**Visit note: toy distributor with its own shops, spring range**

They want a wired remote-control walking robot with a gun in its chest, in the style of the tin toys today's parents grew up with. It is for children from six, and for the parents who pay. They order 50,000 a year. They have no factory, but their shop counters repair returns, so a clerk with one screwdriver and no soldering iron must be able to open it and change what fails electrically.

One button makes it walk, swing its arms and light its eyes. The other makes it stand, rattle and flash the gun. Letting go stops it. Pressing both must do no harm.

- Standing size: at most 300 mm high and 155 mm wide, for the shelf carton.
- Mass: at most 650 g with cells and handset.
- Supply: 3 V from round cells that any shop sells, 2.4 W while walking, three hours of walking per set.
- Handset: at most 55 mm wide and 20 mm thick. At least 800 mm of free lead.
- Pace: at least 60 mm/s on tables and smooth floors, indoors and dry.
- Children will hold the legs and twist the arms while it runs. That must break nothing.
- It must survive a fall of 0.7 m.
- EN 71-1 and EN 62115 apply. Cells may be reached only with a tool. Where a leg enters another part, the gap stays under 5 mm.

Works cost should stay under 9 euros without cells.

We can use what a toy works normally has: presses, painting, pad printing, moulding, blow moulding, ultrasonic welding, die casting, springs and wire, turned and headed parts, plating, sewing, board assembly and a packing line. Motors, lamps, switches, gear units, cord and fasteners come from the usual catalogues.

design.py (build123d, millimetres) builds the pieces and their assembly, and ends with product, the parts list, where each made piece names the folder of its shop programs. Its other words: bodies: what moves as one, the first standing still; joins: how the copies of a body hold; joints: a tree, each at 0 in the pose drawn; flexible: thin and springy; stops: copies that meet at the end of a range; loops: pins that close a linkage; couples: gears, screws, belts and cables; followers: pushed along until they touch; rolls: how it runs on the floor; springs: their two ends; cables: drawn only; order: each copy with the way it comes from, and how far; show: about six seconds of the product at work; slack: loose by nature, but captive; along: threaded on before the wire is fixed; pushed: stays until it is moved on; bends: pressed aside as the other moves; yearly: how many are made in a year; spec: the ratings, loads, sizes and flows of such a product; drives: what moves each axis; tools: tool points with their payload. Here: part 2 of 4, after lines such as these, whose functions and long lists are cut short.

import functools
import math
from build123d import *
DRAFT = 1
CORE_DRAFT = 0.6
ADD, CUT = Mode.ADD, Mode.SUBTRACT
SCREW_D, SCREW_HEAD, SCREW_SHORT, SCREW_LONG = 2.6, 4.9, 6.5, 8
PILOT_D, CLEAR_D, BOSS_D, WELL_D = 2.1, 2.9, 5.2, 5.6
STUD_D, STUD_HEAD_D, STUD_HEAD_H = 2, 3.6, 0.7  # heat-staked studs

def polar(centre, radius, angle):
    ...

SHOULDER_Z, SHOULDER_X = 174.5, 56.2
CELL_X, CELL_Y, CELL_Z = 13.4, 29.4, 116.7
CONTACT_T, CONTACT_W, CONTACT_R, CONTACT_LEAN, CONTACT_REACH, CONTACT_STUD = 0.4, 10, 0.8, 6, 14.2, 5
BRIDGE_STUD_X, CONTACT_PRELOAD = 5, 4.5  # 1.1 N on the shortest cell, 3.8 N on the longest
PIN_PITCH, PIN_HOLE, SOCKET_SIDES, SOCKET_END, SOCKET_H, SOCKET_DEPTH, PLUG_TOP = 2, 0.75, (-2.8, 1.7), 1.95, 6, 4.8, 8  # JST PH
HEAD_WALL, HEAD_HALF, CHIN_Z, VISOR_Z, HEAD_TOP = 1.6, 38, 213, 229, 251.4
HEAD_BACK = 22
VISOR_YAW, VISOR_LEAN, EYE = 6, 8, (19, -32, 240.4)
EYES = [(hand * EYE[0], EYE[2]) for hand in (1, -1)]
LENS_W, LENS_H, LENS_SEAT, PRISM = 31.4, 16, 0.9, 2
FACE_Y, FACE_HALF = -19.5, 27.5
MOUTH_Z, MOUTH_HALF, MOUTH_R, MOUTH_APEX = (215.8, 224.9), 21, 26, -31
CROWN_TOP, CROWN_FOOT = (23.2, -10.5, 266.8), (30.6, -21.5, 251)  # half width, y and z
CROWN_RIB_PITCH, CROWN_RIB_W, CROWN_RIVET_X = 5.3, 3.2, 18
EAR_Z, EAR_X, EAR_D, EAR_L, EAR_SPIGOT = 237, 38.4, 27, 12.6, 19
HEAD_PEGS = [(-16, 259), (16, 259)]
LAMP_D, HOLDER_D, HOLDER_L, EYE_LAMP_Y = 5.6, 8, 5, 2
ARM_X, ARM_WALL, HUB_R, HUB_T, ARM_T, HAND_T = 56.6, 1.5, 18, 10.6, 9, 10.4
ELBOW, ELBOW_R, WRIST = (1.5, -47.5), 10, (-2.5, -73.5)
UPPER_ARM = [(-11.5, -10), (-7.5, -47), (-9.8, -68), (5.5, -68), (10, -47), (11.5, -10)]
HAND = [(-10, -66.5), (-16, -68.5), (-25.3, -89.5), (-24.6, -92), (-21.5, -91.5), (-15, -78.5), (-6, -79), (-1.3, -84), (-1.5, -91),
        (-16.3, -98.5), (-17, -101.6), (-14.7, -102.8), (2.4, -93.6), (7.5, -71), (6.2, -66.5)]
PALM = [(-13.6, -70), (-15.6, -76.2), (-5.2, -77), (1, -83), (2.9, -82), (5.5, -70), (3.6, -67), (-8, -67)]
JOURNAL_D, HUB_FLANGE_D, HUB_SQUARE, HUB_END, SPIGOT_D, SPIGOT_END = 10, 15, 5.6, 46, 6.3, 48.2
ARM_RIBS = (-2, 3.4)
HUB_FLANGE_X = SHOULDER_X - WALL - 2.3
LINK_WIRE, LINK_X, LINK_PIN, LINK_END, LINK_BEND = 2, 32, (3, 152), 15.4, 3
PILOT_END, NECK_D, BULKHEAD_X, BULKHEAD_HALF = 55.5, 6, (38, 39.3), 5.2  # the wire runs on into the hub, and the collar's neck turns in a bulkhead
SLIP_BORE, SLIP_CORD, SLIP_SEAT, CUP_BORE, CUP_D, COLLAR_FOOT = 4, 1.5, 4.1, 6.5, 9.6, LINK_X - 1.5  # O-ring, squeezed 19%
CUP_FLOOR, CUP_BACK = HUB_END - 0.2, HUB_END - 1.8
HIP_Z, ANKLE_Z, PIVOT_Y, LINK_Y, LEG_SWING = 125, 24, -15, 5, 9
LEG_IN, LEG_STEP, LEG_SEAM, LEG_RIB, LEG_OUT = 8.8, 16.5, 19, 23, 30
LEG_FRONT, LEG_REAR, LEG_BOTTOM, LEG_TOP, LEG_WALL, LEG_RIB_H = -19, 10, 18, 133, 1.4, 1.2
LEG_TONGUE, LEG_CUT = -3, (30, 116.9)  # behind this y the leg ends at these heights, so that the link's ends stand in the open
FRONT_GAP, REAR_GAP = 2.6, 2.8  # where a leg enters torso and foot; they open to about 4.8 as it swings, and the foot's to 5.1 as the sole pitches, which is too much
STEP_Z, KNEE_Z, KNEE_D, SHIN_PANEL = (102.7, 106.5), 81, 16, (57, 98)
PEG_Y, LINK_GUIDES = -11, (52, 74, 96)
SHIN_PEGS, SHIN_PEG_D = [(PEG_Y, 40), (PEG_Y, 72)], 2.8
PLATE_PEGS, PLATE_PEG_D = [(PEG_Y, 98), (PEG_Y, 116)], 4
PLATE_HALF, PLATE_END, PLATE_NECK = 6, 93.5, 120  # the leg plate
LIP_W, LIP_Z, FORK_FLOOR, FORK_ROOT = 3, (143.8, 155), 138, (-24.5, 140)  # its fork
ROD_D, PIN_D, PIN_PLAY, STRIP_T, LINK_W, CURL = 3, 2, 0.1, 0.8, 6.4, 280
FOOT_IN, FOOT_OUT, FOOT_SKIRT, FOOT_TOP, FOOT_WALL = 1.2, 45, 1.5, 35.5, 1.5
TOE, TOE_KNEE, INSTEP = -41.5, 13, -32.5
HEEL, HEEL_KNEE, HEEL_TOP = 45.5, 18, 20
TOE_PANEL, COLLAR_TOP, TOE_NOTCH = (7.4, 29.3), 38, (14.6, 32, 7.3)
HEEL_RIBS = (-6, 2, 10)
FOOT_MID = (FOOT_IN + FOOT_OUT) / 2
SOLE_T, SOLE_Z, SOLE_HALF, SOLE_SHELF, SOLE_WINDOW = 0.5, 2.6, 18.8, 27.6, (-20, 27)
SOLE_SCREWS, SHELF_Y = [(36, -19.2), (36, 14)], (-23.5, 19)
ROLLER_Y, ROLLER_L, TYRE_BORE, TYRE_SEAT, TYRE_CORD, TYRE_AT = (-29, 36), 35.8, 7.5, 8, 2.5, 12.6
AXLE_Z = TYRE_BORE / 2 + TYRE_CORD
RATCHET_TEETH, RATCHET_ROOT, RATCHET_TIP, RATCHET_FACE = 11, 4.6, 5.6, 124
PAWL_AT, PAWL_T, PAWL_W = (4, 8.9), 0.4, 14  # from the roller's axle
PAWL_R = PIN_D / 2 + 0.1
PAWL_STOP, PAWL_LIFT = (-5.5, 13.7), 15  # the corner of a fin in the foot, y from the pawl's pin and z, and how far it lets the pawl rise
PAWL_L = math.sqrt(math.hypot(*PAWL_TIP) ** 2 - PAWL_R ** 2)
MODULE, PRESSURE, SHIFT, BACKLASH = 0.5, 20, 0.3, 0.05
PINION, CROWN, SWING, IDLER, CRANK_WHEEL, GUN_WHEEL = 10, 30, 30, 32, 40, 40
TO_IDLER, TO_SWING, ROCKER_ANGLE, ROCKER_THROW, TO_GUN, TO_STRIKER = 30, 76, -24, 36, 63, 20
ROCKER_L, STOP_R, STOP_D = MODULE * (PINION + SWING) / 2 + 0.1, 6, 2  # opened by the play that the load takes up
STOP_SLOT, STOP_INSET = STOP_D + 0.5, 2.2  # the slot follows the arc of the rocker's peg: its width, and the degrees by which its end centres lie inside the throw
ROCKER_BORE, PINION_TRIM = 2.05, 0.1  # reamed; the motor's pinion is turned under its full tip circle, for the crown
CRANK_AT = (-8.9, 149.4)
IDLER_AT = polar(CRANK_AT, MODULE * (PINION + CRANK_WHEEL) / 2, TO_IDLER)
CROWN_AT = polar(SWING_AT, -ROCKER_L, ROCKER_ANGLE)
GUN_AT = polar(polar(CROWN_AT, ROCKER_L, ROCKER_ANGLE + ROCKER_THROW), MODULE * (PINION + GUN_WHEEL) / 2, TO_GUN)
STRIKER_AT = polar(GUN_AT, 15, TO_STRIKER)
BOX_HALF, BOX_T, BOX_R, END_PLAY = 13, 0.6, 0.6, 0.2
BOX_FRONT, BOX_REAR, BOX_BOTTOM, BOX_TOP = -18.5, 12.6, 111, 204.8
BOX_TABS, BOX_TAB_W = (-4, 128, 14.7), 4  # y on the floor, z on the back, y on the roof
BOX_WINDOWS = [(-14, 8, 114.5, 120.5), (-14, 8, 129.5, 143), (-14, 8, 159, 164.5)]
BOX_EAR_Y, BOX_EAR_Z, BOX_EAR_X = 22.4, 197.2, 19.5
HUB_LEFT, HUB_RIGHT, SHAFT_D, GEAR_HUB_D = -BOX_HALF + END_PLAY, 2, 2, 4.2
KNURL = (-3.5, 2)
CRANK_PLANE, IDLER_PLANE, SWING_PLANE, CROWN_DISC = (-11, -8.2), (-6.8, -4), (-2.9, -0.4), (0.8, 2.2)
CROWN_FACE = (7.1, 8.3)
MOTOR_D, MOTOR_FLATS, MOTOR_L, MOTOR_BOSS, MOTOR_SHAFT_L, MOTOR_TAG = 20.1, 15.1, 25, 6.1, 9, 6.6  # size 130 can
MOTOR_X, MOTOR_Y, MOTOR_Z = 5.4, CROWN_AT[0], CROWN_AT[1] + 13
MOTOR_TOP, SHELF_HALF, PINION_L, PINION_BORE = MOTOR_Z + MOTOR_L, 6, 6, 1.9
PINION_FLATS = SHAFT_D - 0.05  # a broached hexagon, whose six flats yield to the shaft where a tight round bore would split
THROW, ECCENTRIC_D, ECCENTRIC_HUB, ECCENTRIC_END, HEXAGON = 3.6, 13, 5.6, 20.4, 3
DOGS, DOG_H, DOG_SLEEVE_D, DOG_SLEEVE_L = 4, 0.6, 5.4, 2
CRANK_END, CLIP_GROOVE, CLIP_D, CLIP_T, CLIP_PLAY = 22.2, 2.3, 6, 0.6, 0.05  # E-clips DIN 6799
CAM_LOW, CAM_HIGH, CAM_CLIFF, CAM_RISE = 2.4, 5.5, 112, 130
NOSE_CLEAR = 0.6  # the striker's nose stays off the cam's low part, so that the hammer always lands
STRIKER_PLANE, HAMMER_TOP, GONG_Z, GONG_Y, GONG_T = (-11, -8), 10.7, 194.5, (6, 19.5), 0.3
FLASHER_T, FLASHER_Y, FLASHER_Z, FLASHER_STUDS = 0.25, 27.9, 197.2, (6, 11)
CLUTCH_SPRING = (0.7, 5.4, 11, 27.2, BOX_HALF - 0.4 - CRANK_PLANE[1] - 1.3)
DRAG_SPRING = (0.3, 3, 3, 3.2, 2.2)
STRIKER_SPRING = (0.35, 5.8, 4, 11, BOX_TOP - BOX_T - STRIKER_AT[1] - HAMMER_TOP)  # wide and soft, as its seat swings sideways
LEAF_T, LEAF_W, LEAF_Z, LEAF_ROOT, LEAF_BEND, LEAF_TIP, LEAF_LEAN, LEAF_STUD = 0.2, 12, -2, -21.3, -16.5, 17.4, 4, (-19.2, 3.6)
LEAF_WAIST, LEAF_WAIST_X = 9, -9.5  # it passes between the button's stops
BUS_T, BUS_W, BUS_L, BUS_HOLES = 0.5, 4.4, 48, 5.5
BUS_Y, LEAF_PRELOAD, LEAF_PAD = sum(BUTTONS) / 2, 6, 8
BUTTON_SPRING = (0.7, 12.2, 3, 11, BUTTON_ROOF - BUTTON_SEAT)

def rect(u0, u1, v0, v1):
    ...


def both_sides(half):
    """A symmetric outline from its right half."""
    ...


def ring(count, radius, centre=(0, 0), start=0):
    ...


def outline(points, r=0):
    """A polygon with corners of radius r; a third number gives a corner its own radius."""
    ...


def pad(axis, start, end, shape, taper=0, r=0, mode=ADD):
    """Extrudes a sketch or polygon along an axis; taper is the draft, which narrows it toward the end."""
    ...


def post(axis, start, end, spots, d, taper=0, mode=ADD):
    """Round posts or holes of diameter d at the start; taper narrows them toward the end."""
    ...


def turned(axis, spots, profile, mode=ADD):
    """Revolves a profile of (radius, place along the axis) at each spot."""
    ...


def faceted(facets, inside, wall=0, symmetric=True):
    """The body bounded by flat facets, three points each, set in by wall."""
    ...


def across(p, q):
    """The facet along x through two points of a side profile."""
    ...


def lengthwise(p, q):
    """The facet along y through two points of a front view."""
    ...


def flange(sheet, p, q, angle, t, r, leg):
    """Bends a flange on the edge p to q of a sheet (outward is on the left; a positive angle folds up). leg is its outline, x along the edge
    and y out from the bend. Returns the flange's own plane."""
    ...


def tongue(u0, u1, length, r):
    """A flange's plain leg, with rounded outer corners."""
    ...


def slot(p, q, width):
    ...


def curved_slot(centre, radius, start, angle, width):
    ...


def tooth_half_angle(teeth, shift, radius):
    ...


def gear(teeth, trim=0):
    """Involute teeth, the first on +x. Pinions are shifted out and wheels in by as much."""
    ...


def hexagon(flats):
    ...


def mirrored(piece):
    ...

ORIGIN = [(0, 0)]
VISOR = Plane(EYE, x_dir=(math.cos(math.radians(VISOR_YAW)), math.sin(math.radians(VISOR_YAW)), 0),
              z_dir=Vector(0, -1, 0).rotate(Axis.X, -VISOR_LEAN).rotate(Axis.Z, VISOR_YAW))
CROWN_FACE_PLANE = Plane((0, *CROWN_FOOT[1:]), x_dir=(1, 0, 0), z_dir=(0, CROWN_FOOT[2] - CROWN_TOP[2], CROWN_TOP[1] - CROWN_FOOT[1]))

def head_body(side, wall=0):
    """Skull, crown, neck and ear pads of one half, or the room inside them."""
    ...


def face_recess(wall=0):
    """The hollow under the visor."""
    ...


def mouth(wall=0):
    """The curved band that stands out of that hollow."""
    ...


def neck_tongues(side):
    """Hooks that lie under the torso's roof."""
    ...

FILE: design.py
@functools.cache
def head_front_skin():
    (_, y0, z0), (_, y1, z1) = CROWN_FOOT, CROWN_TOP
    slope = math.hypot(y1 - y0, z1 - z0)
    with BuildPart() as skin:
        head_body(-1)
        add(face_recess(), mode=CUT)
        add(mouth())
        with BuildPart():  # the lips
            turned("z", [(0, MOUTH_APEX + MOUTH_R)], [(MOUTH_R - 1, MOUTH_Z[0] + 0.8), (MOUTH_R + 0.4, MOUTH_Z[0] + 1.2), (MOUTH_R + 0.4, MOUTH_Z[1] - 1.2), (MOUTH_R - 1, MOUTH_Z[1] - 0.8)])
            pad("y", FACE_Y, -40, rect(1.2 - MOUTH_HALF, MOUTH_HALF - 1.2, 200, 240), 2, mode=Mode.INTERSECT)
        with BuildPart(mode=CUT):  # the line between them
            middle = sum(MOUTH_Z) / 2
            turned("z", [(0, MOUTH_APEX + MOUTH_R)], [(MOUTH_R - 0.6, middle - 0.5), (MOUTH_R + 1, middle - 1.2), (MOUTH_R + 1, middle + 1.2), (MOUTH_R - 0.6, middle + 0.5)])
            pad("y", FACE_Y, -40, rect(-17.5, 17.5, 200, 240), mode=Mode.INTERSECT)
        for k in range(-2, 3):
            x = k * CROWN_RIB_PITCH
            pad("x", x - CROWN_RIB_W / 2, x + CROWN_RIB_W / 2, [(y0 - 1.5, z0 - 0.4), (y1 - 1.3, z1 - 0.1, 0.5), (y1 + 1, z1 - 0.03), (y0 + 1, z0 - 0.4)])
        turned(CROWN_FACE_PLANE, [(hand * CROWN_RIVET_X, slope / 2) for hand in (1, -1)], [(0, -0.2), (3.4, -0.2), (1.6, 1.1, 3), (0, 1.1)])
        seat = pad(VISOR, 0.1, -LENS_SEAT, rect(-LENS_W / 2 - 0.1, LENS_W / 2 + 0.1, -LENS_H / 2 - 0.1, LENS_H / 2 + 0.1), 12, mode=CUT)
        add(seat.mirror(Plane.YZ), mode=CUT)
    return skin.part


@functools.cache
def make_head_front():
    with BuildPart() as room:
        head_body(-1, HEAD_WALL)
        add(face_recess(HEAD_WALL), mode=CUT)
        add(mouth(HEAD_WALL))
        post("y", 0, -20, HEAD_PEGS, 4.8, -DRAFT, CUT)
    with BuildPart() as front:
        add(head_front_skin())
        add(room.part, mode=CUT)
        neck_tongues(-1)
        for hand in (1, -1):
            pad("y", EYE[1] + 6, EYE[1] - 4, rect(hand * (EYE[0] - LENS_W / 2 + 1.5), hand * (EYE[0] + LENS_W / 2 - 1.5), EYE[2] - LENS_H / 2 + 1.2, EYE[2] + LENS_H / 2 - 1.4), DRAFT, mode=CUT)
        post("x", -EAR_X - 1, EAR_X + 1, [(0, EAR_Z)], EAR_SPIGOT + 0.1, mode=CUT)
        post("y", 0, -11, HEAD_PEGS, 2.55, CORE_DRAFT, CUT)
    return front.part


@functools.cache
def head_back_skin():
    with BuildPart() as skin:
        head_body(1)
    return skin.part


@functools.cache
def make_head_back():
    with BuildPart() as room:
        head_body(1, HEAD_WALL)
        post("y", 0, 16, HEAD_PEGS, 3.6, -DRAFT, CUT)
    with BuildPart() as back:
        add(head_back_skin())
        add(room.part, mode=CUT)
        neck_tongues(1)
        post("x", -EAR_X - 1, EAR_X + 1, [(0, EAR_Z)], EAR_SPIGOT + 0.1, mode=CUT)
        post("y", 0, -4, HEAD_PEGS, 2.45, CORE_DRAFT)
        floor = HEAD_BACK - HEAD_WALL
        post("y", EYE_LAMP_Y, floor, EYES, HOLDER_D + 2.6, -CORE_DRAFT)  # lamp sockets, slit for the wires
        post("y", EYE_LAMP_Y, floor, EYES, HOLDER_D + 0.08, CORE_DRAFT, CUT)
        for x, z in EYES:
            pad("y", EYE_LAMP_Y, floor, rect(x - 2.2, x + 2.2, z - 7, z), CORE_DRAFT, mode=CUT)
    return back.part


def make_eye_lens():
    """A raised amber field of small prisms, with a fluted bevel."""
    half = PRISM / 2 - 0.05
    flutes = [(k * PRISM, way * 5.2) for way in (1, -1) for k in range(-5, 6)] + [(way * 12.4, (k + 0.5) * PRISM) for way in (1, -1) for k in range(-2, 2)]
    with BuildPart() as prism:
        pad("z", 1.5, 2.1, rect(-half, half, -half, half), 50)
    with BuildPart() as lens:
        pad("z", 0.1, -LENS_SEAT, rect(-LENS_W / 2, LENS_W / 2, -LENS_H / 2, LENS_H / 2), 12)
        pad("z", 0.1, 1.5, rect(-13.2, 13.2, -6, 6), 48, 2)
        post("z", 0.1, 1.3, flutes, PRISM - 0.1, 25)
        pad("z", -LENS_SEAT, 0.3, rect(-12.6, 12.6, -5.4, 5.4), 48, 2, CUT)
        with GridLocations(PRISM, PRISM, 11, 4):
            add(prism.part)
    return lens.part


def make_ear():
    flange_t, tip_r, cone_l = 1.4, 4.6, 9.6
    with BuildPart() as ear:
        turned("z", ORIGIN, [(0, EAR_L), (tip_r - 0.1, EAR_L, 0.6), (tip_r, cone_l), (tip_r + 1, cone_l), (EAR_D / 2 - 2.4, flange_t), (EAR_D / 2 - 0.1, flange_t), (EAR_D / 2, 0),
                             (EAR_SPIGOT / 2, 0), (EAR_SPIGOT / 2, -2), (EAR_SPIGOT / 2 - 1.4, -2), (EAR_SPIGOT / 2 - 1.5, 2.6), (tip_r - 1.4, cone_l - 0.6), (tip_r - 1.6, EAR_L - 1.6), (0, EAR_L - 1.6)])
        for k in range(8):
            rib = Plane((0, 0, 0), x_dir=(*polar((0, 0), 1, 45 * k), 0), z_dir=(*polar((0, 0), 1, 45 * k - 90), 0))
            pad(rib, -0.7, 0.7, [(EAR_D / 2 - 3, flange_t), (EAR_D / 2 - 1.2, flange_t), (tip_r + 1.9, cone_l - 0.1), (tip_r + 0.5, cone_l - 0.1)])
    return ear.part


# ======== Arms
@functools.cache
def make_left_arm():
    with BuildPart() as arm:
        pad("x", 0, ARM_T, UPPER_ARM, DRAFT)
        pad("x", 0, HAND_T, HAND, DRAFT, 0.8)
        turned("x", ORIGIN, [(0, 0), (HUB_R, 0), (HUB_R - 0.2, HUB_T, 1), (10, HUB_T), (9.2, HUB_T + 1.2), (0, HUB_T + 1.2)])
        turned("x", [ELBOW], [(0, 0), (ELBOW_R, 0), (ELBOW_R - 0.2, ARM_T + 0.8, 0.6), (6, ARM_T + 0.8), (5.4, ARM_T + 1.7), (0, ARM_T + 1.7)])
        pad("x", HAND_T, HAND_T + 2, rect(WRIST[0] - 6, WRIST[0] + 6, WRIST[1] - 3.8, WRIST[1] + 5.6), 12, 1.5)
        with BuildPart(mode=CUT):  # cored from the inner side
            post("x", 0, HUB_T - ARM_WALL, ORIGIN, 2 * (HUB_R - ARM_WALL), DRAFT)
            post("x", 0, ARM_T - 1, [ELBOW], 2 * (ELBOW_R - ARM_WALL), DRAFT)
            pad("x", 0, ARM_T - ARM_WALL, [(y - math.copysign(ARM_WALL, y), z) for y, z in UPPER_ARM], DRAFT)
            pad("x", 0, HAND_T - ARM_WALL, PALM, DRAFT)
            post("x", 0, HUB_T, ORIGIN, JOURNAL_D + 0.6, -DRAFT, CUT)
            for y in ARM_RIBS:
                pad("x", HUB_T, 0, rect(y - 0.7, y + 0.7, ELBOW[1] - ELBOW_R, 0), DRAFT, mode=CUT)
        pad("x", 0, HUB_T - ARM_WALL, ring(4, (HUB_SQUARE + 0.1) / math.sqrt(2), start=45), CORE_DRAFT, mode=CUT)
    return arm.part


def make_right_arm():
    return mirrored(make_left_arm())


def make_arm_hub():
    """Along z, at the robot's x: the slip ring's seat, the collar's spigot, flange, journal and square. The wire's end turns in its bore."""
    inside = HUB_FLANGE_X + 1.8
    with BuildPart() as hub:
        turned("z", ORIGIN, [(0, HUB_END), (SLIP_SEAT / 2 - 0.2, HUB_END), (SLIP_SEAT / 2, HUB_END + 0.3), (SLIP_SEAT / 2, SPIGOT_END), (SPIGOT_D / 2, SPIGOT_END), (SPIGOT_D / 2 + 0.04, HUB_FLANGE_X),
                             (HUB_FLANGE_D / 2, HUB_FLANGE_X), (HUB_FLANGE_D / 2 - 0.05, inside), (JOURNAL_D / 2, inside), (JOURNAL_D / 2 - 0.04, ARM_X), (0, ARM_X)])
        pad("z", ARM_X, ARM_X + 7, ring(4, HUB_SQUARE / math.sqrt(2), start=45), CORE_DRAFT)
        post("z", ARM_X + 7, PILOT_END + 0.5, ORIGIN, 3.3, CORE_DRAFT, CUT)
        post("z", PILOT_END + 0.5, HUB_END, ORIGIN, LINK_WIRE + 0.1, mode=CUT)
    return hub.part


def make_arm_collar():
    """The wire is keyed in its neck, which turns in the bulkhead; its shoulder keeps it on the hub. Its cup grips the hub through an O-ring, which slips when the arm is turned by hand."""
    mouth, shoulder = HUB_FLANGE_X - 0.2, BULKHEAD_X[1] + 0.3
    with BuildPart() as collar:
        turned("z", ORIGIN, [(0, COLLAR_FOOT), (NECK_D / 2 - 0.09, COLLAR_FOOT), (NECK_D / 2, shoulder), (NECK_D / 2 + 0.7, shoulder), (NECK_D / 2 + 0.75, CUP_BACK), (CUP_D / 2 - 0.12, CUP_BACK), (CUP_D / 2, mouth), (0, mouth)])
        post("z", CUP_FLOOR, mouth, ORIGIN, CUP_BORE, -CORE_DRAFT, CUT)
        post("z", mouth, mouth - 0.7, ORIGIN, CUP_BORE + 0.7, 25, CUT)  # lead-in for the ring
        post("z", CUP_FLOOR, COLLAR_FOOT, ORIGIN, LINK_WIRE + 0.05, mode=CUT)
        pad("z", COLLAR_FOOT, LINK_X + LINK_BEND + 0.6, rect(-1, 5, -LINK_WIRE / 2 - 0.05, LINK_WIRE / 2 + 0.05), CORE_DRAFT, mode=CUT)
    return collar.part


LINK_THROW = math.dist((0, SHOULDER_Z), LINK_PIN)
LINK_TURN = math.degrees(math.atan2(LINK_PIN[1] - SHOULDER_Z, LINK_PIN[0]))
LINK_PATH = [(0, 0, PILOT_END), (0, 0, LINK_X), (LINK_THROW, 0, LINK_X), (LINK_THROW, 0, LINK_END)]


def make_arm_link():
    with BuildPart() as link:
        with BuildLine():
            FilletPolyline(*LINK_PATH, radius=LINK_BEND)
        with BuildSketch(Plane.XY.offset(LINK_PATH[0][2])):
            Circle(LINK_WIRE / 2)
        sweep()
    return link.part


# ======== Legs
def leg_side(inset=0, rib=0, top=None):
    """The side profile: a tongue in front reaches on to each pivot. With a top, it ends there instead."""
    front, back, rear = LEG_FRONT + inset - rib, LEG_TONGUE - inset, LEG_REAR - inset
    ankle = [(front, LEG_BOTTOM + inset), (back, LEG_BOTTOM + inset), (back, LEG_CUT[0] + inset), (rear, LEG_CUT[0] + inset)]
    if top:
        return ankle + [(rear, top[1] - inset), (front, top[0] - inset)]
    return ankle + [(rear, LEG_CUT[1] - inset), (back, LEG_CUT[1] - inset), (back, LEG_TOP - inset), (front, LEG_TOP - inset)]


def link_guides(floor):
    """Ribs from a half's floor to the seam, which keep the link from buckling."""
    for z in LINK_GUIDES:
        pad("x", floor, LEG_SEAM, rect(LINK_Y - LINK_W / 2 - 2.4, LEG_REAR - 1, z - 0.7, z + 0.7), CORE_DRAFT)


PLATE_X = LEG_STEP + LEG_WALL
PARALLEL_X = (PLATE_X + LEG_SEAM) / 2
LEG_PIVOTS, LEG_HUB_D = [(PIVOT_Y, HIP_Z), (PIVOT_Y, ANKLE_Z)], 6.4
LEG_PEGS = (SHIN_PEGS, SHIN_PEG_D), (PLATE_PEGS, PLATE_PEG_D)
# The leg plate comes out through the first slit and the link runs in the second
LEG_SLITS = [rect(LEG_FRONT - 3, LEG_TONGUE + 1, PLATE_NECK - 0.5, LEG_TOP + 2), rect(LINK_Y - LINK_W / 2 - 0.4, LINK_Y + LINK_W / 2 + 0.45, LEG_CUT[0] - 1, LEG_CUT[1] + 1)]


@functools.cache
def make_left_leg_outer():
    middle, floor = (LEG_FRONT + LEG_REAR) / 2, LEG_OUT - LEG_WALL
    with BuildPart() as half:
        pad("x", LEG_SEAM, LEG_OUT, leg_side(), DRAFT, 1.5)
        fillet(half.faces().sort_by(Axis.X)[-1].edges(), 1)
        pad("x", LEG_SEAM, LEG_RIB, rect(LEG_FRONT - LEG_RIB_H, LEG_FRONT + 1, LEG_BOTTOM, LEG_TOP), DRAFT)
        pad("x", LEG_OUT, LEG_OUT + 0.5, rect(LEG_FRONT + 4, LEG_REAR - 4, *SHIN_PANEL), 20, 3)
        turned("x", [(middle, KNEE_Z)], [(0, LEG_OUT), (KNEE_D / 2, LEG_OUT), (KNEE_D / 2 - 0.6, LEG_OUT + 1.5), (KNEE_D / 2 - 2.4, LEG_OUT + 1.5), (KNEE_D / 2 - 3, LEG_OUT + 0.9), (0, LEG_OUT + 0.9)])
        pad("x", LEG_SEAM, floor, leg_side(LEG_WALL), DRAFT, 0.6, CUT)
        link_guides(floor)
        for pegs, d in LEG_PEGS:
            post("x", PLATE_X + STRIP_T + 0.1, floor, pegs, d + 2.4, -DRAFT)
            post("x", LEG_SEAM - 1, floor - 0.4, pegs, d + 0.1, CORE_DRAFT, CUT)
        post("x", floor, floor - 1.6, LEG_PIVOTS, LEG_HUB_D, DRAFT)
        post("x", LEG_SEAM, LEG_OUT, LEG_PIVOTS, ROD_D + 0.15, mode=CUT)
    return half.part


@functools.cache
def make_left_leg_inner():
    floor = LEG_IN + LEG_WALL
    with BuildPart() as half:
        pad("x", LEG_STEP, LEG_IN, leg_side(0.1, top=STEP_Z), DRAFT, 1.5)
        fillet(half.faces().sort_by(Axis.X)[0].edges(), 1)
        pad("x", LEG_SEAM, LEG_STEP, leg_side(rib=LEG_RIB_H), DRAFT, 1.2)
        post("x", LEG_STEP, BOX_HALF + BOX_T + 0.3, LEG_PIVOTS[:1], LEG_HUB_D, DRAFT)  # spacer to the gearbox
        pad("x", LEG_SEAM, PLATE_X, leg_side(LEG_WALL), DRAFT, 0.6, CUT)
        pad("x", PLATE_X, floor, leg_side(LEG_WALL + 0.1, top=STEP_Z), DRAFT, 0.6, CUT)
        link_guides(floor)
        for slit in LEG_SLITS:
            pad("x", LEG_SEAM, PLATE_X, slit, mode=CUT)
        post("x", floor, PLATE_X + STRIP_T + 0.1, SHIN_PEGS, SHIN_PEG_D + 1, DRAFT)
        post("x", floor, PLATE_X, PLATE_PEGS[:1], PLATE_PEG_D + 0.6, CORE_DRAFT)
        for pegs, d in LEG_PEGS:
            post("x", PLATE_X, LEG_SEAM + 4, pegs, d, CORE_DRAFT)
        post("x", floor, floor + 1.6, LEG_PIVOTS[1:], LEG_HUB_D, DRAFT)
        post("x", LEG_IN, LEG_SEAM, LEG_PIVOTS, ROD_D + 0.15, mode=CUT)
    return half.part


def make_right_leg_outer():
    return mirrored(make_left_leg_outer())


def make_right_leg_inner():
    return mirrored(make_left_leg_inner())


def leg_plate(hand):
    """At the robot's y and z: a fork whose lips are bent toward the gearbox for the eccentric to run on, and the slot for the arm's wire."""
    jaw, (low, high), (y, z) = ECCENTRIC_D / 2 + 0.15 + 2 * STRIP_T, LIP_Z, LINK_PIN
    front, rear, fore, aft = PEG_Y - PLATE_HALF, PEG_Y + PLATE_HALF, CRANK_AT[0] - jaw, CRANK_AT[0] + jaw
    with BuildPart() as plate:
        pad("z", 0, STRIP_T, [(front, PLATE_END), (rear, PLATE_END), (rear, HIP_Z + 1, 6), (y + 3.3, FORK_FLOOR + 1, 6), (y + 3.3, z + 7.6), (aft, z + 7.6), (aft, FORK_FLOOR, 5), (fore, FORK_FLOOR, 5),
                              (fore, high, 0), (fore - 2.7, high), (*FORK_ROOT, 6), (PIVOT_Y - 5.5, HIP_Z - 1, 3), (front, PLATE_NECK)], r=1)
        flange(Plane.XY, (fore, high), (fore, low), -90 * hand, STRIP_T, STRIP_T, tongue(-high, -low, LIP_W, 0.6))
        flange(Plane.XY, (aft, low), (aft, high), -90 * hand, STRIP_T, STRIP_T, tongue(low, high, LIP_W, 0.6))
        pad("z", 0, STRIP_T, slot((y, z - 3.2), (y, z + 4.5), LINK_WIRE + 0.2), mode=CUT)
        pad("z", 0, STRIP_T, slot((PEG_Y, PLATE_PEGS[0][1] + 6.5), (PEG_Y, PLATE_PEGS[1][1] - 6.5), 5), mode=CUT)
        post("z", 0, STRIP_T, LEG_PIVOTS[:1], ROD_D + PIN_PLAY, mode=CUT)
        post("z", 0, STRIP_T, PLATE_PEGS, PLATE_PEG_D + 0.05, mode=CUT)
    return plate.part


def make_left_leg_plate():
    return leg_plate(1)


def make_right_leg_plate():
    return leg_plate(-1)


def make_parallel_link():
    """A flat bar, at the robot's y and z. Its nib lies between two guides and keeps it in the leg until it is pinned."""
    ends, edge = [(LINK_Y, ANKLE_Z), (LINK_Y, HIP_Z)], LINK_Y - LINK_W / 2
    low, high = LINK_GUIDES[0] + 4.5, LINK_GUIDES[1] - 4.5
    with BuildPart() as link:
        pad("z", 0, STRIP_T, slot(*ends, LINK_W))
        pad("z", 0, STRIP_T, [(edge, low), (edge, high), (edge - 1.8, high, 0.6), (edge - 1.8, low, 0.6)])
        post("z", 0, STRIP_T, ends, ROD_D + PIN_PLAY, mode=CUT)
    return link.part


def rod_profile(seat, end, head=1.1):
    """A headed rod with a point that finds its holes."""
    r = ROD_D / 2
    return [(0, -seat - head), (r + 1, -seat - head, 0.2), (r + 1, -seat), (r, -seat), (r, end - 0.8), (r - 0.8, end), (0, end)]


ROD_SEAT, LINK_SEAT = LEG_OUT + 0.2, LEG_SEAM + 0.2
ROD_PROFILE, LINK_ROD_PROFILE, ANKLE_PROFILE = rod_profile(ROD_SEAT, ROD_SEAT + 3.2), rod_profile(LINK_SEAT, LINK_SEAT + 3.2), rod_profile(SOLE_HALF, SOLE_HALF + 1.1, 1)


def make_hip_rod():
    with BuildPart() as rod:
        turned("z", ORIGIN, ROD_PROFILE)
    return rod.part


def make_link_rod():
    with BuildPart() as rod:
        turned("z", ORIGIN, LINK_ROD_PROFILE)
    return rod.part


def make_ankle_pin():
    with BuildPart() as pin:
        turned("z", ORIGIN, ANKLE_PROFILE)
    return pin.part


# ======== Feet
def foot_lump(x0, x1, proud, top, wall=0):
    """A length of the foot's side profile between x0 and x1."""
    lump = faceted([lengthwise((x0, FOOT_SKIRT), (x0 + 0.55, FOOT_TOP)), lengthwise((x1, FOOT_SKIRT), (x1 - 0.55, FOOT_TOP)), lengthwise((0, top), (10, top)),
                    across((TOE - proud, FOOT_SKIRT), (TOE - proud + 0.25, TOE_KNEE)), across((TOE - proud + 0.25, TOE_KNEE), (INSTEP - proud, FOOT_TOP)),
                    across((HEEL + proud, FOOT_SKIRT), (HEEL + proud - 0.3, HEEL_KNEE)), across((HEEL + proud - 0.3, HEEL_KNEE), (HEEL_TOP + proud, FOOT_TOP))], (20, 0, 20), wall, False)
    return lump.split(Plane.XY.offset(FOOT_SKIRT), Keep.TOP)


@functools.cache
def foot_skin():
    with BuildPart() as skin:
        for lump, r in ((foot_lump(FOOT_IN, FOOT_OUT, 0, FOOT_TOP), 2.8), (foot_lump(*TOE_PANEL, 1.3, COLLAR_TOP - 0.4), 1)):
            add(lump.fillet(r, [e for e in lump.edges() if e.bounding_box().max.Z > FOOT_SKIRT + 1]))
        pad("z", FOOT_TOP - 0.5, COLLAR_TOP, rect(4.4, 33.2, INSTEP + 0.6, HEEL_TOP - 2), 18, 2)
        pad("z", FOOT_SKIRT, FOOT_TOP - 0.3, rect(FOOT_OUT - 6, FOOT_OUT + 1, HEEL_RIBS[0] - 3, HEEL_RIBS[-1] + 3), DRAFT, 1.5)
        for y in HEEL_RIBS:
            pad("z", FOOT_TOP - 0.8, FOOT_TOP + 1.6, rect(31.5, FOOT_OUT + 0.2, y - 2.8, y + 2.8), 28, 2)
    return skin.part


@functools.cache
def make_left_foot():
    with BuildPart() as room:
        lump = foot_lump(FOOT_IN, FOOT_OUT, 0, FOOT_TOP, FOOT_WALL)
        add(lump.fillet(1, [e for e in lump.edges() if e.bounding_box().max.Z > FOOT_SKIRT + 1]))
        pad("z", FOOT_TOP - FOOT_WALL, COLLAR_TOP - FOOT_WALL, rect(6.4, 31.4, INSTEP + 2.4, HEEL_TOP - 4), 10)
        post("z", SOLE_SHELF, FOOT_TOP, SOLE_SCREWS, BOSS_D, -DRAFT, CUT)
        for y in ROLLER_Y:  # a fin over each pawl keeps it from turning over
            corner = y + PAWL_AT[0] + PAWL_STOP[0]
            pad("z", COLLAR_TOP, PAWL_STOP[1], rect(FOOT_MID - 0.7, FOOT_MID + 0.7, corner - 4.5, corner + 0.2), 0.5, mode=CUT)
    x0, x1, face, rear = LEG_IN - 0.5, LEG_OUT + 0.9, LEG_FRONT - FRONT_GAP, LEG_REAR + REAR_GAP
    rib = [(LEG_STEP - 0.6, face), (LEG_STEP - 0.6, face - LEG_RIB_H), (LEG_RIB + 0.6, face - LEG_RIB_H), (LEG_RIB + 0.6, face)]
    with BuildPart() as foot:
        add(foot_skin())
        add(room.part, mode=CUT)
        pad("z", FOOT_TOP - FOOT_WALL, COLLAR_TOP, [(x0, face), *rib, (x1, face), (x1, rear), (x0, rear)], CORE_DRAFT, 0.5, CUT)
        pad("z", FOOT_SKIRT, TOE_NOTCH[2], rect(TOE_NOTCH[0], TOE_NOTCH[1], TOE - 3, TOE + 3), 2, mode=CUT)
        post("z", SOLE_SHELF, FOOT_TOP - 1.3, SOLE_SCREWS, PILOT_D, CORE_DRAFT, CUT)
    return foot.part


def make_right_foot():
    return mirrored(make_left_foot())


SOLE = Plane.XY.offset(SOLE_Z)
ANKLE_PINS = [(PIVOT_Y, ANKLE_Z), (LINK_Y, ANKLE_Z)]
FOOT_PINS = [*((y, AXLE_Z) for y in ROLLER_Y), *((y + PAWL_AT[0], AXLE_Z + PAWL_AT[1]) for y in ROLLER_Y)]


@functools.cache
def make_left_sole():  # only its front lip shows
    t, r = SOLE_T, SOLE_T
    x0, x1, foot = FOOT_MID - SOLE_HALF + t + r, FOOT_MID + SOLE_HALF - t - r, SOLE_Z + t + r
    w0, w1 = FOOT_MID - TYRE_AT - TYRE_CORD, FOOT_MID + TYRE_AT + TYRE_CORD
    front, rear, lip, shelf = TOE + 3.4, HEEL - 2.5, TOE + FOOT_WALL + 0.5 + t + r, SOLE_SHELF - t - r - foot
    with BuildPart() as sole:
        pad(SOLE, 0, t, [(x0, front), (x0 + 0.6, front), (x0 + 0.6, lip), (x1 - 0.6, lip), (x1 - 0.6, front), (x1, front), (x1, rear), (w1, rear, 0.5), (w1, ROLLER_Y[1] - 6.1, 1), (w0, ROLLER_Y[1] - 6.1, 1), (w0, rear, 0.5), (x0, rear)])
        pad(SOLE, 0, t, rect(w0, w1, ROLLER_Y[0] - 6.1, ROLLER_Y[0] + 6.1), r=1, mode=CUT)
        pad(SOLE, 0, t, rect(w0, SOLE_SCREWS[0][0] - 4.8, *SOLE_WINDOW), r=3, mode=CUT)
        pad(SOLE, 0, t, rect(FOOT_MID, w1, SOLE_SCREWS[0][1] + 4.4, SOLE_SCREWS[1][1] - 4.4), r=3, mode=CUT)
        post(SOLE, 0, t, SOLE_SCREWS, SCREW_HEAD + 0.3, mode=CUT)
        flange(SOLE, (x1 - 0.6, lip), (x0 + 0.6, lip), 90, t, r, tongue(0.6 - x1, -0.6 - x0, 5, 1))
        for way, x, high in ((1, x0, ANKLE_Z + 3.5 - foot), (-1, x1, shelf)):
            cheek = [(front, 0), (rear, 0), (rear, 13, 1), (SHELF_Y[1], high, 0), (SHELF_Y[0], high, 0), (front, 10, 1)]
            wall = flange(SOLE, (x, front if way > 0 else rear), (x, rear if way > 0 else front), 90, t, r, [(way * y, *more) for y, *more in cheek])
            post(wall, 0, t, [(way * y, z - foot) for y, z in FOOT_PINS], PIN_D + 0.15, mode=CUT)
            post(wall, 0, t, [(way * y, z - foot) for y, z in ANKLE_PINS], ROD_D + PIN_PLAY, mode=CUT)
            pad(wall, 0, t, rect(*(way * y for y in SOLE_WINDOW), 2.5, 13.4), r=3, mode=CUT)
        u0, u1, lug, deep = -SHELF_Y[1], -SHELF_Y[0], 9, 8.3
        top = flange(wall, (u0, shelf), (u1, shelf), 90, t, r, [*tongue(u0, u1, deep, 1.5)[:3], (u1 - lug, deep, 1.5), (u1 - lug, 2, 1.5), (u0 + lug, 2, 1.5), (u0 + lug, deep, 1.5), (u0, deep, 1.5)])
        post(top, 0, t, [(-y, x1 - x) for x, y in SOLE_SCREWS], CLEAR_D, mode=CUT)
    return sole.part


def make_right_sole():
    return mirrored(make_left_sole())


def make_roller():
    """Ratchet in the middle, a seat that stretches each rubber ring by 7%, a slim hub at each end. The sole's window keeps the rings on."""
    seat, end = TYRE_SEAT / 2, ROLLER_L / 2
    teeth = [polar((0, 0), r, RATCHET_FACE + k * 360 / RATCHET_TEETH + lag) for k in range(RATCHET_TEETH) for r, lag in ((RATCHET_ROOT, 0), (RATCHET_TIP, 0), (RATCHET_TIP, 3))]
    half = [(RATCHET_ROOT - 0.1, 3), (RATCHET_ROOT - 0.25, TYRE_AT - 1), (seat + 0.04, TYRE_AT - 0.8), (seat - 0.01, TYRE_AT + 1.8), (2.6, TYRE_AT + 2), (2.5, end)]
    with BuildPart() as roller:
        turned("z", ORIGIN, [(0, -end), *((r, -z) for r, z in reversed(half)), *half, (0, end)])
        for way in (1, -1):
            pad("z", 0, way * 4, teeth, CORE_DRAFT)
            post("z", 0, way * end, ORIGIN, PIN_D + 0.2, -CORE_DRAFT, CUT)
    return roller.part


PAWL = Plane.XY.offset(-PAWL_R - PAWL_T)


def make_pawl():
    """A blade with its upper edge curled round the pin, which is the origin."""
    half = ROLLER_L / 2
    with BuildPart() as pawl:
        pad(PAWL, 0, PAWL_T, both_sides([(PAWL_W / 2, -PAWL_L, 0.5), (PAWL_W / 2, -1.6, 0.5), (half, -1.6, 0.5), (half, 0)]))
        flange(PAWL, (-half, 0), (half, 0), CURL, PAWL_T, PAWL_R, None)
    return pawl.part

PIN_PROFILE = [(0, -SOLE_HALF - 0.8), (1.7, -SOLE_HALF - 0.8, 0.2), (1.7, -SOLE_HALF), (PIN_D / 2, -SOLE_HALF), (PIN_D / 2, SOLE_HALF + 0.8), (PIN_D / 2 - 0.3, SOLE_HALF + 1.1), (0, SOLE_HALF + 1.1)]


def make_foot_pin():
    with BuildPart() as pin:
        turned("z", ORIGIN, PIN_PROFILE)
    return pin.part


# ======== Gearbox. Gears and shafts lie along their own z, at the robot's x.
FRAME, COVER = Plane.YZ.offset(-BOX_HALF - BOX_T), Plane.YZ.offset(BOX_HALF)
BEND = BOX_T + BOX_R
EAR_EDGE = BOX_EAR_Y - BEND
STRIKER_LUG = [(BOX_REAR, 172.5), (STRIKER_AT[0] + 3.4, 183.5), (STRIKER_AT[0] + 3.4, 191), (EAR_EDGE, 191, 0.5)]
SPRING_AT = (sum(STRIKER_PLANE) / 2, BOX_TABS[2])
SPRING_SEAT = (3.6, 1)  # a collar drawn from the roof into the spring: bore and height


def plate_holes(sheet):
    post(sheet, 0, BOX_T, [CROWN_AT, IDLER_AT, GUN_AT, STRIKER_AT], SHAFT_D + 0.1, mode=CUT)
    post(sheet, 0, BOX_T, [CRANK_AT], ECCENTRIC_HUB + 0.1, mode=CUT)
    post(sheet, 0, BOX_T, [(PIVOT_Y, HIP_Z), (LINK_Y, HIP_Z)], ROD_D + PIN_PLAY, mode=CUT)
    pad(sheet, 0, BOX_T, rect(GONG_Y[0] + 2.8, GONG_Y[1] - 2.8, GONG_Z, GONG_Z + 0.9), mode=CUT)
    for window in BOX_WINDOWS:
        pad(sheet, 0, BOX_T, rect(*window), r=2, mode=CUT)


def plate_ear(sheet, angle):
    z0, z1 = BOX_EAR_Z - 4, BOX_EAR_Z + 4
    reach = BOX_EAR_X - BOX_HALF - BEND
    ear = flange(sheet, (EAR_EDGE, z1), (EAR_EDGE, z0), angle, BOX_T, BOX_R, tongue(-z1, -z0, reach + 3.6, 1.5))
    post(ear, 0, BOX_T, [(-BOX_EAR_Z, reach)], CLEAR_D, mode=CUT)


@functools.cache
def make_gearbox_frame(closed=True):
    """The side plate on the robot's right. Floor, back and roof reach across to the cover and are tabbed over it."""
    span, r, fold = 2 * BOX_HALF - BOX_R, 0.5, 1.8
    floor, back, roof, clip = BOX_BOTTOM + BEND, BOX_REAR - BEND, BOX_TOP - BEND, MOTOR_TOP - BOX_R
    with BuildPart() as frame:
        pad(FRAME, 0, BOX_T, [(BOX_FRONT, floor, 1), (back, floor, 1), (back, 171), *STRIKER_LUG[1:], (EAR_EDGE, roof, 0.5), (MOTOR_Y + 5.2, roof, 1), (MOTOR_Y + 5.2, clip),
                              (MOTOR_Y - 5.2, clip), (MOTOR_Y - 5.2, 196, 2), (BOX_FRONT, 184, 2)])
        plate_holes(FRAME)
        pad(FRAME, 0, BOX_T, rect(MOTOR_Y - 5, MOTOR_Y + 9, 177, 191), r=2, mode=CUT)
        pad(FRAME, 0, BOX_T, curved_slot(CROWN_AT, STOP_R, ROCKER_ANGLE + STOP_INSET, ROCKER_THROW - 2 * STOP_INSET, STOP_SLOT), mode=CUT)
        plate_ear(FRAME, -90)
        for p, q, middle in (((3, floor), (-11, floor), -BOX_TABS[0]), ((back, 135), (back, 121), -BOX_TABS[1]), ((10.2, roof), (19.2, roof), BOX_TABS[2])):
            u0, u1 = sorted(math.copysign(1, q[i] - p[i]) * v for i in (0, 1) if p[i] != q[i] for v in (p[i], q[i]))
            t0, t1 = middle - BOX_TAB_W / 2, middle + BOX_TAB_W / 2
            tab = span + BOX_T - r + (0 if closed else math.pi / 2 * (r + BOX_T / 2) + fold)
            end = 0 if closed else 0.6
            side = flange(FRAME, p, q, 90, BOX_T, BOX_R, [(u0, 0), (u1, 0), (u1, span, 0.5), (t1, span), (t1, tab, end), (t0, tab, end), (t0, span), (u0, span, 0.5)])
            if closed:
                flange(side, (t0, tab), (t1, tab), 90, BOX_T, r, tongue(t0, t1, fold, 0.6))
        seat = [(SPRING_AT[1], SPRING_AT[0] + BOX_HALF - BOX_R)]
        post(side, BOX_T, BOX_T + SPRING_SEAT[1], seat, SPRING_SEAT[0] + BOX_T)
        post(side, 0, BOX_T + SPRING_SEAT[1], seat, SPRING_SEAT[0], mode=CUT)
        axis, notch = MOTOR_X + BOX_HALF - BOX_R, MOTOR_BOSS / 2 + 0.05
        flange(FRAME, (MOTOR_Y - 5.2, clip), (MOTOR_Y + 5.2, clip), 90, BOX_T, BOX_R,
               [(MOTOR_Y + u, *more) for u, *more in both_sides([(notch, axis - notch, notch - 0.1), (notch, axis + 4, 0.5), (5.2, axis + 4, 0.5), (5.2, 0)])])
    return frame.part


@functools.cache
def make_gearbox_cover():
    """The side plate on the robot's left, with the motor's shelf lanced out of it."""
    deep, half, hinge = BOX_T + 0.5, BOX_TAB_W / 2 + 0.1, MOTOR_Z - BEND
    (y0, z1, y2), y = BOX_TABS, MOTOR_Y
    with BuildPart() as cover:
        pad(COVER, 0, BOX_T, [(BOX_FRONT, BOX_BOTTOM, 1), (y0 - half, BOX_BOTTOM), (y0 - half, BOX_BOTTOM + deep), (y0 + half, BOX_BOTTOM + deep), (y0 + half, BOX_BOTTOM), (BOX_REAR, BOX_BOTTOM, 1),
                              (BOX_REAR, z1 - half), (BOX_REAR - deep, z1 - half), (BOX_REAR - deep, z1 + half), (BOX_REAR, z1 + half), *STRIKER_LUG, (EAR_EDGE, BOX_TOP, 0.5),
                              (y2 + half, BOX_TOP), (y2 + half, BOX_TOP - deep), (y2 - half, BOX_TOP - deep), (y2 - half, BOX_TOP), (BOX_FRONT + 2, BOX_TOP, 1), (BOX_FRONT, 184, 2)])
        plate_holes(COVER)
        plate_ear(COVER, 90)
        w = SHELF_HALF
        pad(COVER, 0, BOX_T, [(y + u, *more) for u, *more in both_sides([(w, hinge), (w, hinge - 0.8), (w + 1, hinge - 0.8), (w + 1, hinge + 14.6, 1)])], mode=CUT)
        shelf = flange(COVER, (y - w, hinge), (y + w, hinge), -90, BOX_T, BOX_R, tongue(y - w, y + w, 11.8, 1))
        post(shelf, 0, BOX_T, [(y, BOX_HALF - BOX_R - MOTOR_X)], MOTOR_BOSS + 0.1, mode=CUT)
    return cover.part


SHAFT_PROFILE = [(0, -14.6), (0.7, -14.6), (SHAFT_D / 2, -14.3), (SHAFT_D / 2, -HUB_LEFT - 0.9), (1.7, -HUB_LEFT - 0.9), (1.7, -HUB_LEFT), (SHAFT_D / 2, -HUB_LEFT), (SHAFT_D / 2, 14.3), (0.7, 14.6), (0, 14.6)]
SWING_PIN_PROFILE = [(0, HUB_LEFT + 0.3), (0.7, HUB_LEFT + 0.3), (SHAFT_D / 2, HUB_LEFT + 0.6), (SHAFT_D / 2, SWING_PLANE[1]), (1.7, SWING_PLANE[1]), (1.7, SWING_PLANE[1] + 0.8, 0.2), (0, SWING_PLANE[1] + 0.8)]
ROCKER_BOSS = IDLER_PLANE[0] - 0.6 - DRAG_SPRING[4]
ROCKER_FACE, ROCKER_TAIL, CROWN_END = 0.05 - BOX_HALF, 11.2, IDLER_PLANE[1] + 0.4


def make_gear_shaft():
    with BuildPart() as shaft:
        turned("z", ORIGIN, SHAFT_PROFILE)
    return shaft.part


def make_swing_pin():
    with BuildPart() as pin:
        turned("z", ORIGIN, SWING_PIN_PROFILE)
    return pin.part


def make_motor_pinion():
    with BuildPart() as pinion:
        pad("z", 0, PINION_L, gear(PINION, PINION_TRIM))
        turned("z", ORIGIN, [(0, 0), (PINION_BORE / 2, 0), (PINION_BORE / 2, PINION_L - 0.3), (PINION_BORE / 2 + 0.3, PINION_L), (0, PINION_L)], CUT)
        pad("z", 0, PINION_L, hexagon(PINION_FLATS), mode=CUT)
    return pinion.part


def gear_hub(start):
    """A hub from the frame to the knurl, which it is pressed on."""
    post("z", start, HUB_LEFT, ORIGIN, GEAR_HUB_D - 0.2)
    post("z", IDLER_PLANE[1], HUB_RIGHT, ORIGIN, GEAR_HUB_D, DRAFT)
    post("z", IDLER_PLANE[1], HUB_RIGHT, ORIGIN, SHAFT_D - 0.06, mode=CUT)
    post("z", IDLER_PLANE[1], HUB_LEFT, ORIGIN, SHAFT_D - 0.06, -CORE_DRAFT, CUT)


def crown_tooth_section(radius):
    """At each radius a crown tooth is the rack tooth that the pinion rolls on there."""
    rolling = radius * PINION / CROWN
    slope = math.tan(math.acos(MODULE * PINION / 2 * math.cos(math.radians(PRESSURE)) / rolling))
    half = math.pi * radius / CROWN - rolling * math.radians(tooth_half_angle(PINION, SHIFT, rolling)) - BACKLASH
    root, tip = CROWN_DISC[1], MOTOR_X - 2.25
    return outline(both_sides([(half + slope * (MOTOR_X - z - rolling), z) for z in (root, tip)])).moved(Plane.YZ.offset(radius).location)


@functools.cache
def make_crown_gear():
    with BuildPart() as tooth:
        loft([crown_tooth_section(r) for r in CROWN_FACE], ruled=True)
    with BuildPart() as crown:
        post("z", *CROWN_DISC, ORIGIN, 2 * CROWN_FACE[1] + 0.4)
        pad("z", CROWN_END, CROWN_DISC[0], gear(PINION))
        with PolarLocations(0, CROWN):
            add(tooth.part)
        post("z", IDLER_PLANE[1], CROWN_DISC[1], ORIGIN, SHAFT_D - 0.06, mode=CUT)
    return crown.part


def make_swing_gear():
    with BuildPart() as swing:
        pad("z", *SWING_PLANE, gear(SWING))
        pad("z", IDLER_PLANE[0] - 0.6, SWING_PLANE[0], gear(PINION))
        post("z", IDLER_PLANE[0] - 0.6, SWING_PLANE[1], ORIGIN, SHAFT_D + 0.08, mode=CUT)
    return swing.part


def make_idler_gear():
    with BuildPart() as idler:
        pad("z", *IDLER_PLANE, gear(IDLER))
        pad("z", CRANK_PLANE[0] - 0.6, IDLER_PLANE[0], gear(PINION))
        gear_hub(CRANK_PLANE[0] - 0.6)
    return idler.part


def meshed(turn, teeth, other, way):
    """How far a gear is turned so that it meshes with one that is turned by turn, seen from which it lies along way."""
    return way + 180 - 180 / other - (turn - way) * teeth / other


CRANK_TURN = 90
IDLER_TURN = meshed(CRANK_TURN, CRANK_WHEEL, PINION, TO_IDLER)
SWING_TURN = meshed(IDLER_TURN, IDLER, PINION, TO_SWING)
CROWN_TURN = meshed(SWING_TURN, SWING, PINION, ROCKER_ANGLE + 180)
MOTOR_TURN = CROWN_TURN * CROWN / PINION
GUN_TURN = meshed(SWING_TURN + ROCKER_THROW, PINION, GUN_WHEEL, TO_GUN) % (360 / GUN_WHEEL)


def make_gun_gear():
    """A wheel with a two-lobe snail cam."""
    with BuildSketch() as cam:
        with BuildLine():
            for cliff in (CAM_CLIFF - GUN_TURN, CAM_CLIFF - GUN_TURN + 180):
                at = lambda radius, angle: polar((0, 0), radius, cliff + angle)
                Line(at(CAM_LOW, 0), at(CAM_HIGH, 0))
                ThreePointArc(at(CAM_HIGH, 0), at((CAM_LOW + CAM_HIGH) / 2, CAM_RISE / 2), at(CAM_LOW, CAM_RISE))
                ThreePointArc(at(CAM_LOW, CAM_RISE), at(CAM_LOW, 90 + CAM_RISE / 2), at(CAM_LOW, 180))
        make_face()
    with BuildPart() as wheel:
        pad("z", *IDLER_PLANE, gear(GUN_WHEEL))
        pad("z", STRIKER_PLANE[0] - 0.3, IDLER_PLANE[0], cam.sketch)
        gear_hub(STRIKER_PLANE[0] - 0.3)
    return wheel.part


def clutch_dogs(mode, play=0):
    """Radial ridges with 45 degree flanks."""
    for k in range(DOGS):
        ridge = Plane((0, 0, CRANK_PLANE[0]), x_dir=(*polar((0, 0), 1, 360 * k / DOGS), 0))
        pad(ridge, 0, DOG_H + play, rect(3.2 - play, 5.8 + play, -1.1 - play, 1.1 + play), 45, mode=mode)


def make_crank_gear():
    with BuildPart() as wheel:
        pad("z", *CRANK_PLANE, gear(CRANK_WHEEL))
        post("z", CRANK_PLANE[1], CRANK_PLANE[1] + 1.3, ORIGIN, 7.4, DRAFT)
        post("z", CRANK_PLANE[0], CRANK_PLANE[1] + 1.3, ORIGIN, HEXAGON * 2 / math.sqrt(3) + 0.1, mode=CUT)
        post("z", CRANK_PLANE[0], CRANK_PLANE[0] + DOG_SLEEVE_L + 0.2, ORIGIN, DOG_SLEEVE_D + 0.1, mode=CUT)
        clutch_dogs(CUT, 0.05)
    return wheel.part


def make_clutch_dog():
    with BuildPart() as dog:
        post("z", CRANK_PLANE[0], -BOX_HALF + 0.4, ORIGIN, 12.4, DRAFT)
        post("z", CRANK_PLANE[0], CRANK_PLANE[0] + DOG_SLEEVE_L, ORIGIN, DOG_SLEEVE_D, CORE_DRAFT)
        clutch_dogs(ADD)
        pad("z", -BOX_HALF, CRANK_PLANE[1], hexagon(HEXAGON - 0.06), mode=CUT)
    return dog.part


def make_eccentric():
    inner = BOX_HALF + BOX_T + END_PLAY
    with BuildPart() as eccentric:
        post("z", inner, ECCENTRIC_END, [(THROW, 0)], ECCENTRIC_D + 0.1, CORE_DRAFT)
        post("z", inner, BOX_HALF - 0.4, ORIGIN, ECCENTRIC_HUB)
        with BuildPart(mode=CUT):
            post("z", ECCENTRIC_END, inner + 1.6, [(THROW, 0)], ECCENTRIC_D - 3.2, DRAFT)
            post("z", ECCENTRIC_END, inner, ORIGIN, 6.4, -DRAFT, CUT)
        pad("z", BOX_HALF - 0.4, ECCENTRIC_END, hexagon(HEXAGON - 0.06), mode=CUT)
    return eccentric.part


CRANK_TIP_D, CLIP_SIDE = 2.6, ECCENTRIC_END + CLIP_T + CLIP_PLAY


def make_crank_shaft():
    """Hexagon bar, grooved for the clips that hold the eccentrics against the clutch's spring."""
    r, groove = HEXAGON / 2 + 0.5, CLIP_GROOVE / 2
    half = [(r, ECCENTRIC_END), (groove, ECCENTRIC_END), (groove, CLIP_SIDE), (r, CLIP_SIDE), (r, CRANK_END - r + CRANK_TIP_D / 2), (CRANK_TIP_D / 2, CRANK_END), (0, CRANK_END)]
    with BuildPart() as shaft:
        pad("z", -CRANK_END, CRANK_END, hexagon(HEXAGON))
        turned("z", ORIGIN, [*((x, -z) for x, z in reversed(half)), *half], Mode.INTERSECT)
    return shaft.part


def make_rocker(reamed=True):
    """Turns on the crown shaft and takes the crown's thrust; the swing pin lies on +x, and the counterweight opposite balances it."""
    arm, thrust = ROCKER_FACE + 1.8, CROWN_END - 0.05
    with BuildPart() as rocker:
        pad("z", ROCKER_FACE, arm, [(ROCKER_L + 2.6, -2.4), (ROCKER_L + 2.6, 2.4), (-ROCKER_TAIL, 4.4), (-ROCKER_TAIL, -4.4)], 2, 1.5)
        post("z", arm, arm + 5, [(3.2 - ROCKER_TAIL, 0)], 5.6, 3)
        post("z", arm, thrust, ORIGIN, 4.6, DRAFT)
        post("z", arm, ROCKER_BOSS, [(ROCKER_L, 0)], 4.5, 2)
        post("z", ROCKER_FACE, ROCKER_FACE - 1.2, [(STOP_R, 0)], STOP_D)
        if reamed:
            post("z", ROCKER_FACE, thrust, ORIGIN, ROCKER_BORE, mode=CUT)
        post("z", ROCKER_FACE, ROCKER_BOSS, [(ROCKER_L, 0)], SHAFT_D - 0.02, mode=CUT)
    return rocker.part


STRIKER_NOSE = tuple(a - b for a, b in zip(polar(GUN_AT, CAM_LOW + NOSE_CLEAR, 98), STRIKER_AT))


def make_striker():
    """The lower arm rides on the cam; the upper one carries the spring and the hammer."""
    (y, z), face, seat = STRIKER_NOSE, GONG_Z + GONG_T + 0.02 - STRIKER_AT[1], SPRING_AT[1] - STRIKER_AT[0]
    with BuildPart() as striker:
        pad("z", *STRIKER_PLANE, [(y, z, 0), (y + 4, z + 1.9, 2), (0, -2, 0), (2.2, 0, 0), (2.2, HAMMER_TOP), (seat + 1.4, HAMMER_TOP, 0), (seat + 1.2, HAMMER_TOP + 1.4, 0.3), (seat - 1.2, HAMMER_TOP + 1.4, 0.3),
                                  (seat - 1.4, HAMMER_TOP, 0), (-18, HAMMER_TOP), (-18, face), (-14.5, face), (-14, HAMMER_TOP - 2.8), (-1.6, HAMMER_TOP - 2.8), (-1.6, 2.2), (y, 2)], r=0.5)
        post("z", STRIKER_PLANE[0], HUB_LEFT, ORIGIN, 4.8, DRAFT)
        post("z", STRIKER_PLANE[0], HUB_RIGHT, ORIGIN, 4.8, DRAFT)
        post("z", KNURL[0], HUB_RIGHT, ORIGIN, SHAFT_D - 0.04, mode=CUT)
        post("z", KNURL[0], HUB_LEFT, ORIGIN, SHAFT_D - 0.04, -2, CUT)
    return striker.part


def make_sounding_plate():
    half, reach = (GONG_Y[1] - GONG_Y[0]) / 2, BOX_HALF - 0.1
    side = [(reach, -half), (reach, 3 - half, 0.2), (reach + 2, 3 - half), (reach + 2, half - 3), (reach, half - 3, 0.2), (reach, half)]
    with BuildPart() as plate:
        pad("z", 0, GONG_T, both_sides(side), r=0.6)
    return plate.part


def coil(spring):
    wire, outside, _, _, fitted = spring
    with BuildPart() as tube:
        turned("z", ORIGIN, rect(outside / 2 - wire, outside / 2, 0, fitted))
    return tube.part


def make_clutch_spring():
    return coil(CLUTCH_SPRING)


def make_drag_spring():
    return coil(DRAG_SPRING)


def make_striker_spring():
    return coil(STRIKER_SPRING)


def make_button_spring():
    return coil(BUTTON_SPRING)


# ======== Contacts
CONTACT_EDGE = CONTACT_REACH * math.sin(math.radians(CONTACT_LEAN)) - CONTACT_R * math.cos(math.radians(CONTACT_LEAN))


def contact_leaf(x):
    """A leaf that leans toward the cell's end, which lies at y = 0, with a tip that leads the cell in."""
    u0, u1 = x - CONTACT_W / 2, x + CONTACT_W / 2
    leaf = flange(Plane.XY, (u0, CONTACT_EDGE), (u1, CONTACT_EDGE), 90 + CONTACT_LEAN, CONTACT_T, CONTACT_R, rect(u0, u1, 0, CONTACT_REACH))
    flange(leaf, (u0, CONTACT_REACH), (u1, CONTACT_REACH), -30, CONTACT_T, 1, tongue(u0, u1, 3.2, 1))


def make_battery_terminal():
    with BuildPart() as terminal:
        pad("z", 0, CONTACT_T, both_sides([(CONTACT_W / 2, -12, 1), (CONTACT_W / 2, CONTACT_EDGE)]))
        post("z", 0, CONTACT_T, [(0, -CONTACT_STUD)], STUD_D + 0.1, mode=CUT)
        contact_leaf(0)
    return terminal.part


def make_battery_bridge():
    x0, x1 = CELL_X - CONTACT_W / 2, CELL_X + CONTACT_W / 2
    with BuildPart() as bridge:
        pad("z", 0, CONTACT_T, both_sides([(x1, -8, 1), (x1, CONTACT_EDGE), (x0, CONTACT_EDGE), (x0, -2, 0.5)]))
        post("z", 0, CONTACT_T, [(hand * BRIDGE_STUD_X, -CONTACT_STUD) for hand in (1, -1)], STUD_D + 0.1, mode=CUT)
        for hand in (1, -1):
            contact_leaf(hand * CELL_X)
    return bridge.part


def make_flasher_leaf():
    with BuildPart() as leaf:
        pad("z", 0, FLASHER_T, rect(STRIKER_PLANE[0] - 0.5, FLASHER_STUDS[1] + 4.5, -2.2, 2.2), r=0.6)
        post("z", 0, FLASHER_T, [(x, 0) for x in FLASHER_STUDS], STUD_D + 0.1, mode=CUT)
    return leaf.part


def make_switch_leaf():
    half, (stud_x, stud_y) = LEAF_W / 2, LEAF_STUD
    waist, tip = LEAF_WAIST_X - LEAF_BEND, (LEAF_TIP - LEAF_BEND) / math.cos(math.radians(LEAF_LEAN)) - 0.1
    with BuildPart() as leaf:
        pad("z", 0, LEAF_T, [(LEAF_ROOT, -half, 0.6), (LEAF_BEND, -half), (LEAF_BEND, half), (LEAF_BEND - 1, half, 0.3), (LEAF_BEND - 1, LEAF_PAD, 0.6), (LEAF_ROOT, LEAF_PAD, 0.6)])
        post("z", 0, LEAF_T, [(stud_x, stud_y), (stud_x, -stud_y)], STUD_D + 0.1, mode=CUT)
        flange(Plane.XY, (LEAF_BEND, half), (LEAF_BEND, -half), LEAF_LEAN, LEAF_T, 0.6, both_sides([(half, 0), (half, waist, 1), (LEAF_WAIST / 2, waist + 2, 1), (LEAF_WAIST / 2, tip, 0.6)]))
    return leaf.part


def make_contact_strip():
    with BuildPart() as strip:
        pad("z", 0, BUS_T, rect(-BUS_W / 2, BUS_W / 2, -BUS_L / 2, BUS_L / 2), r=0.6)
        post("z", 0, BUS_T, [(0, BUS_HOLES), (0, -BUS_HOLES)], STUD_D + 0.1, mode=CUT)
    return strip.part


def socket_pins(ways, x=0, y=0):
    return [(x + (k - (ways - 1) / 2) * PIN_PITCH, y) for k in range(ways)]
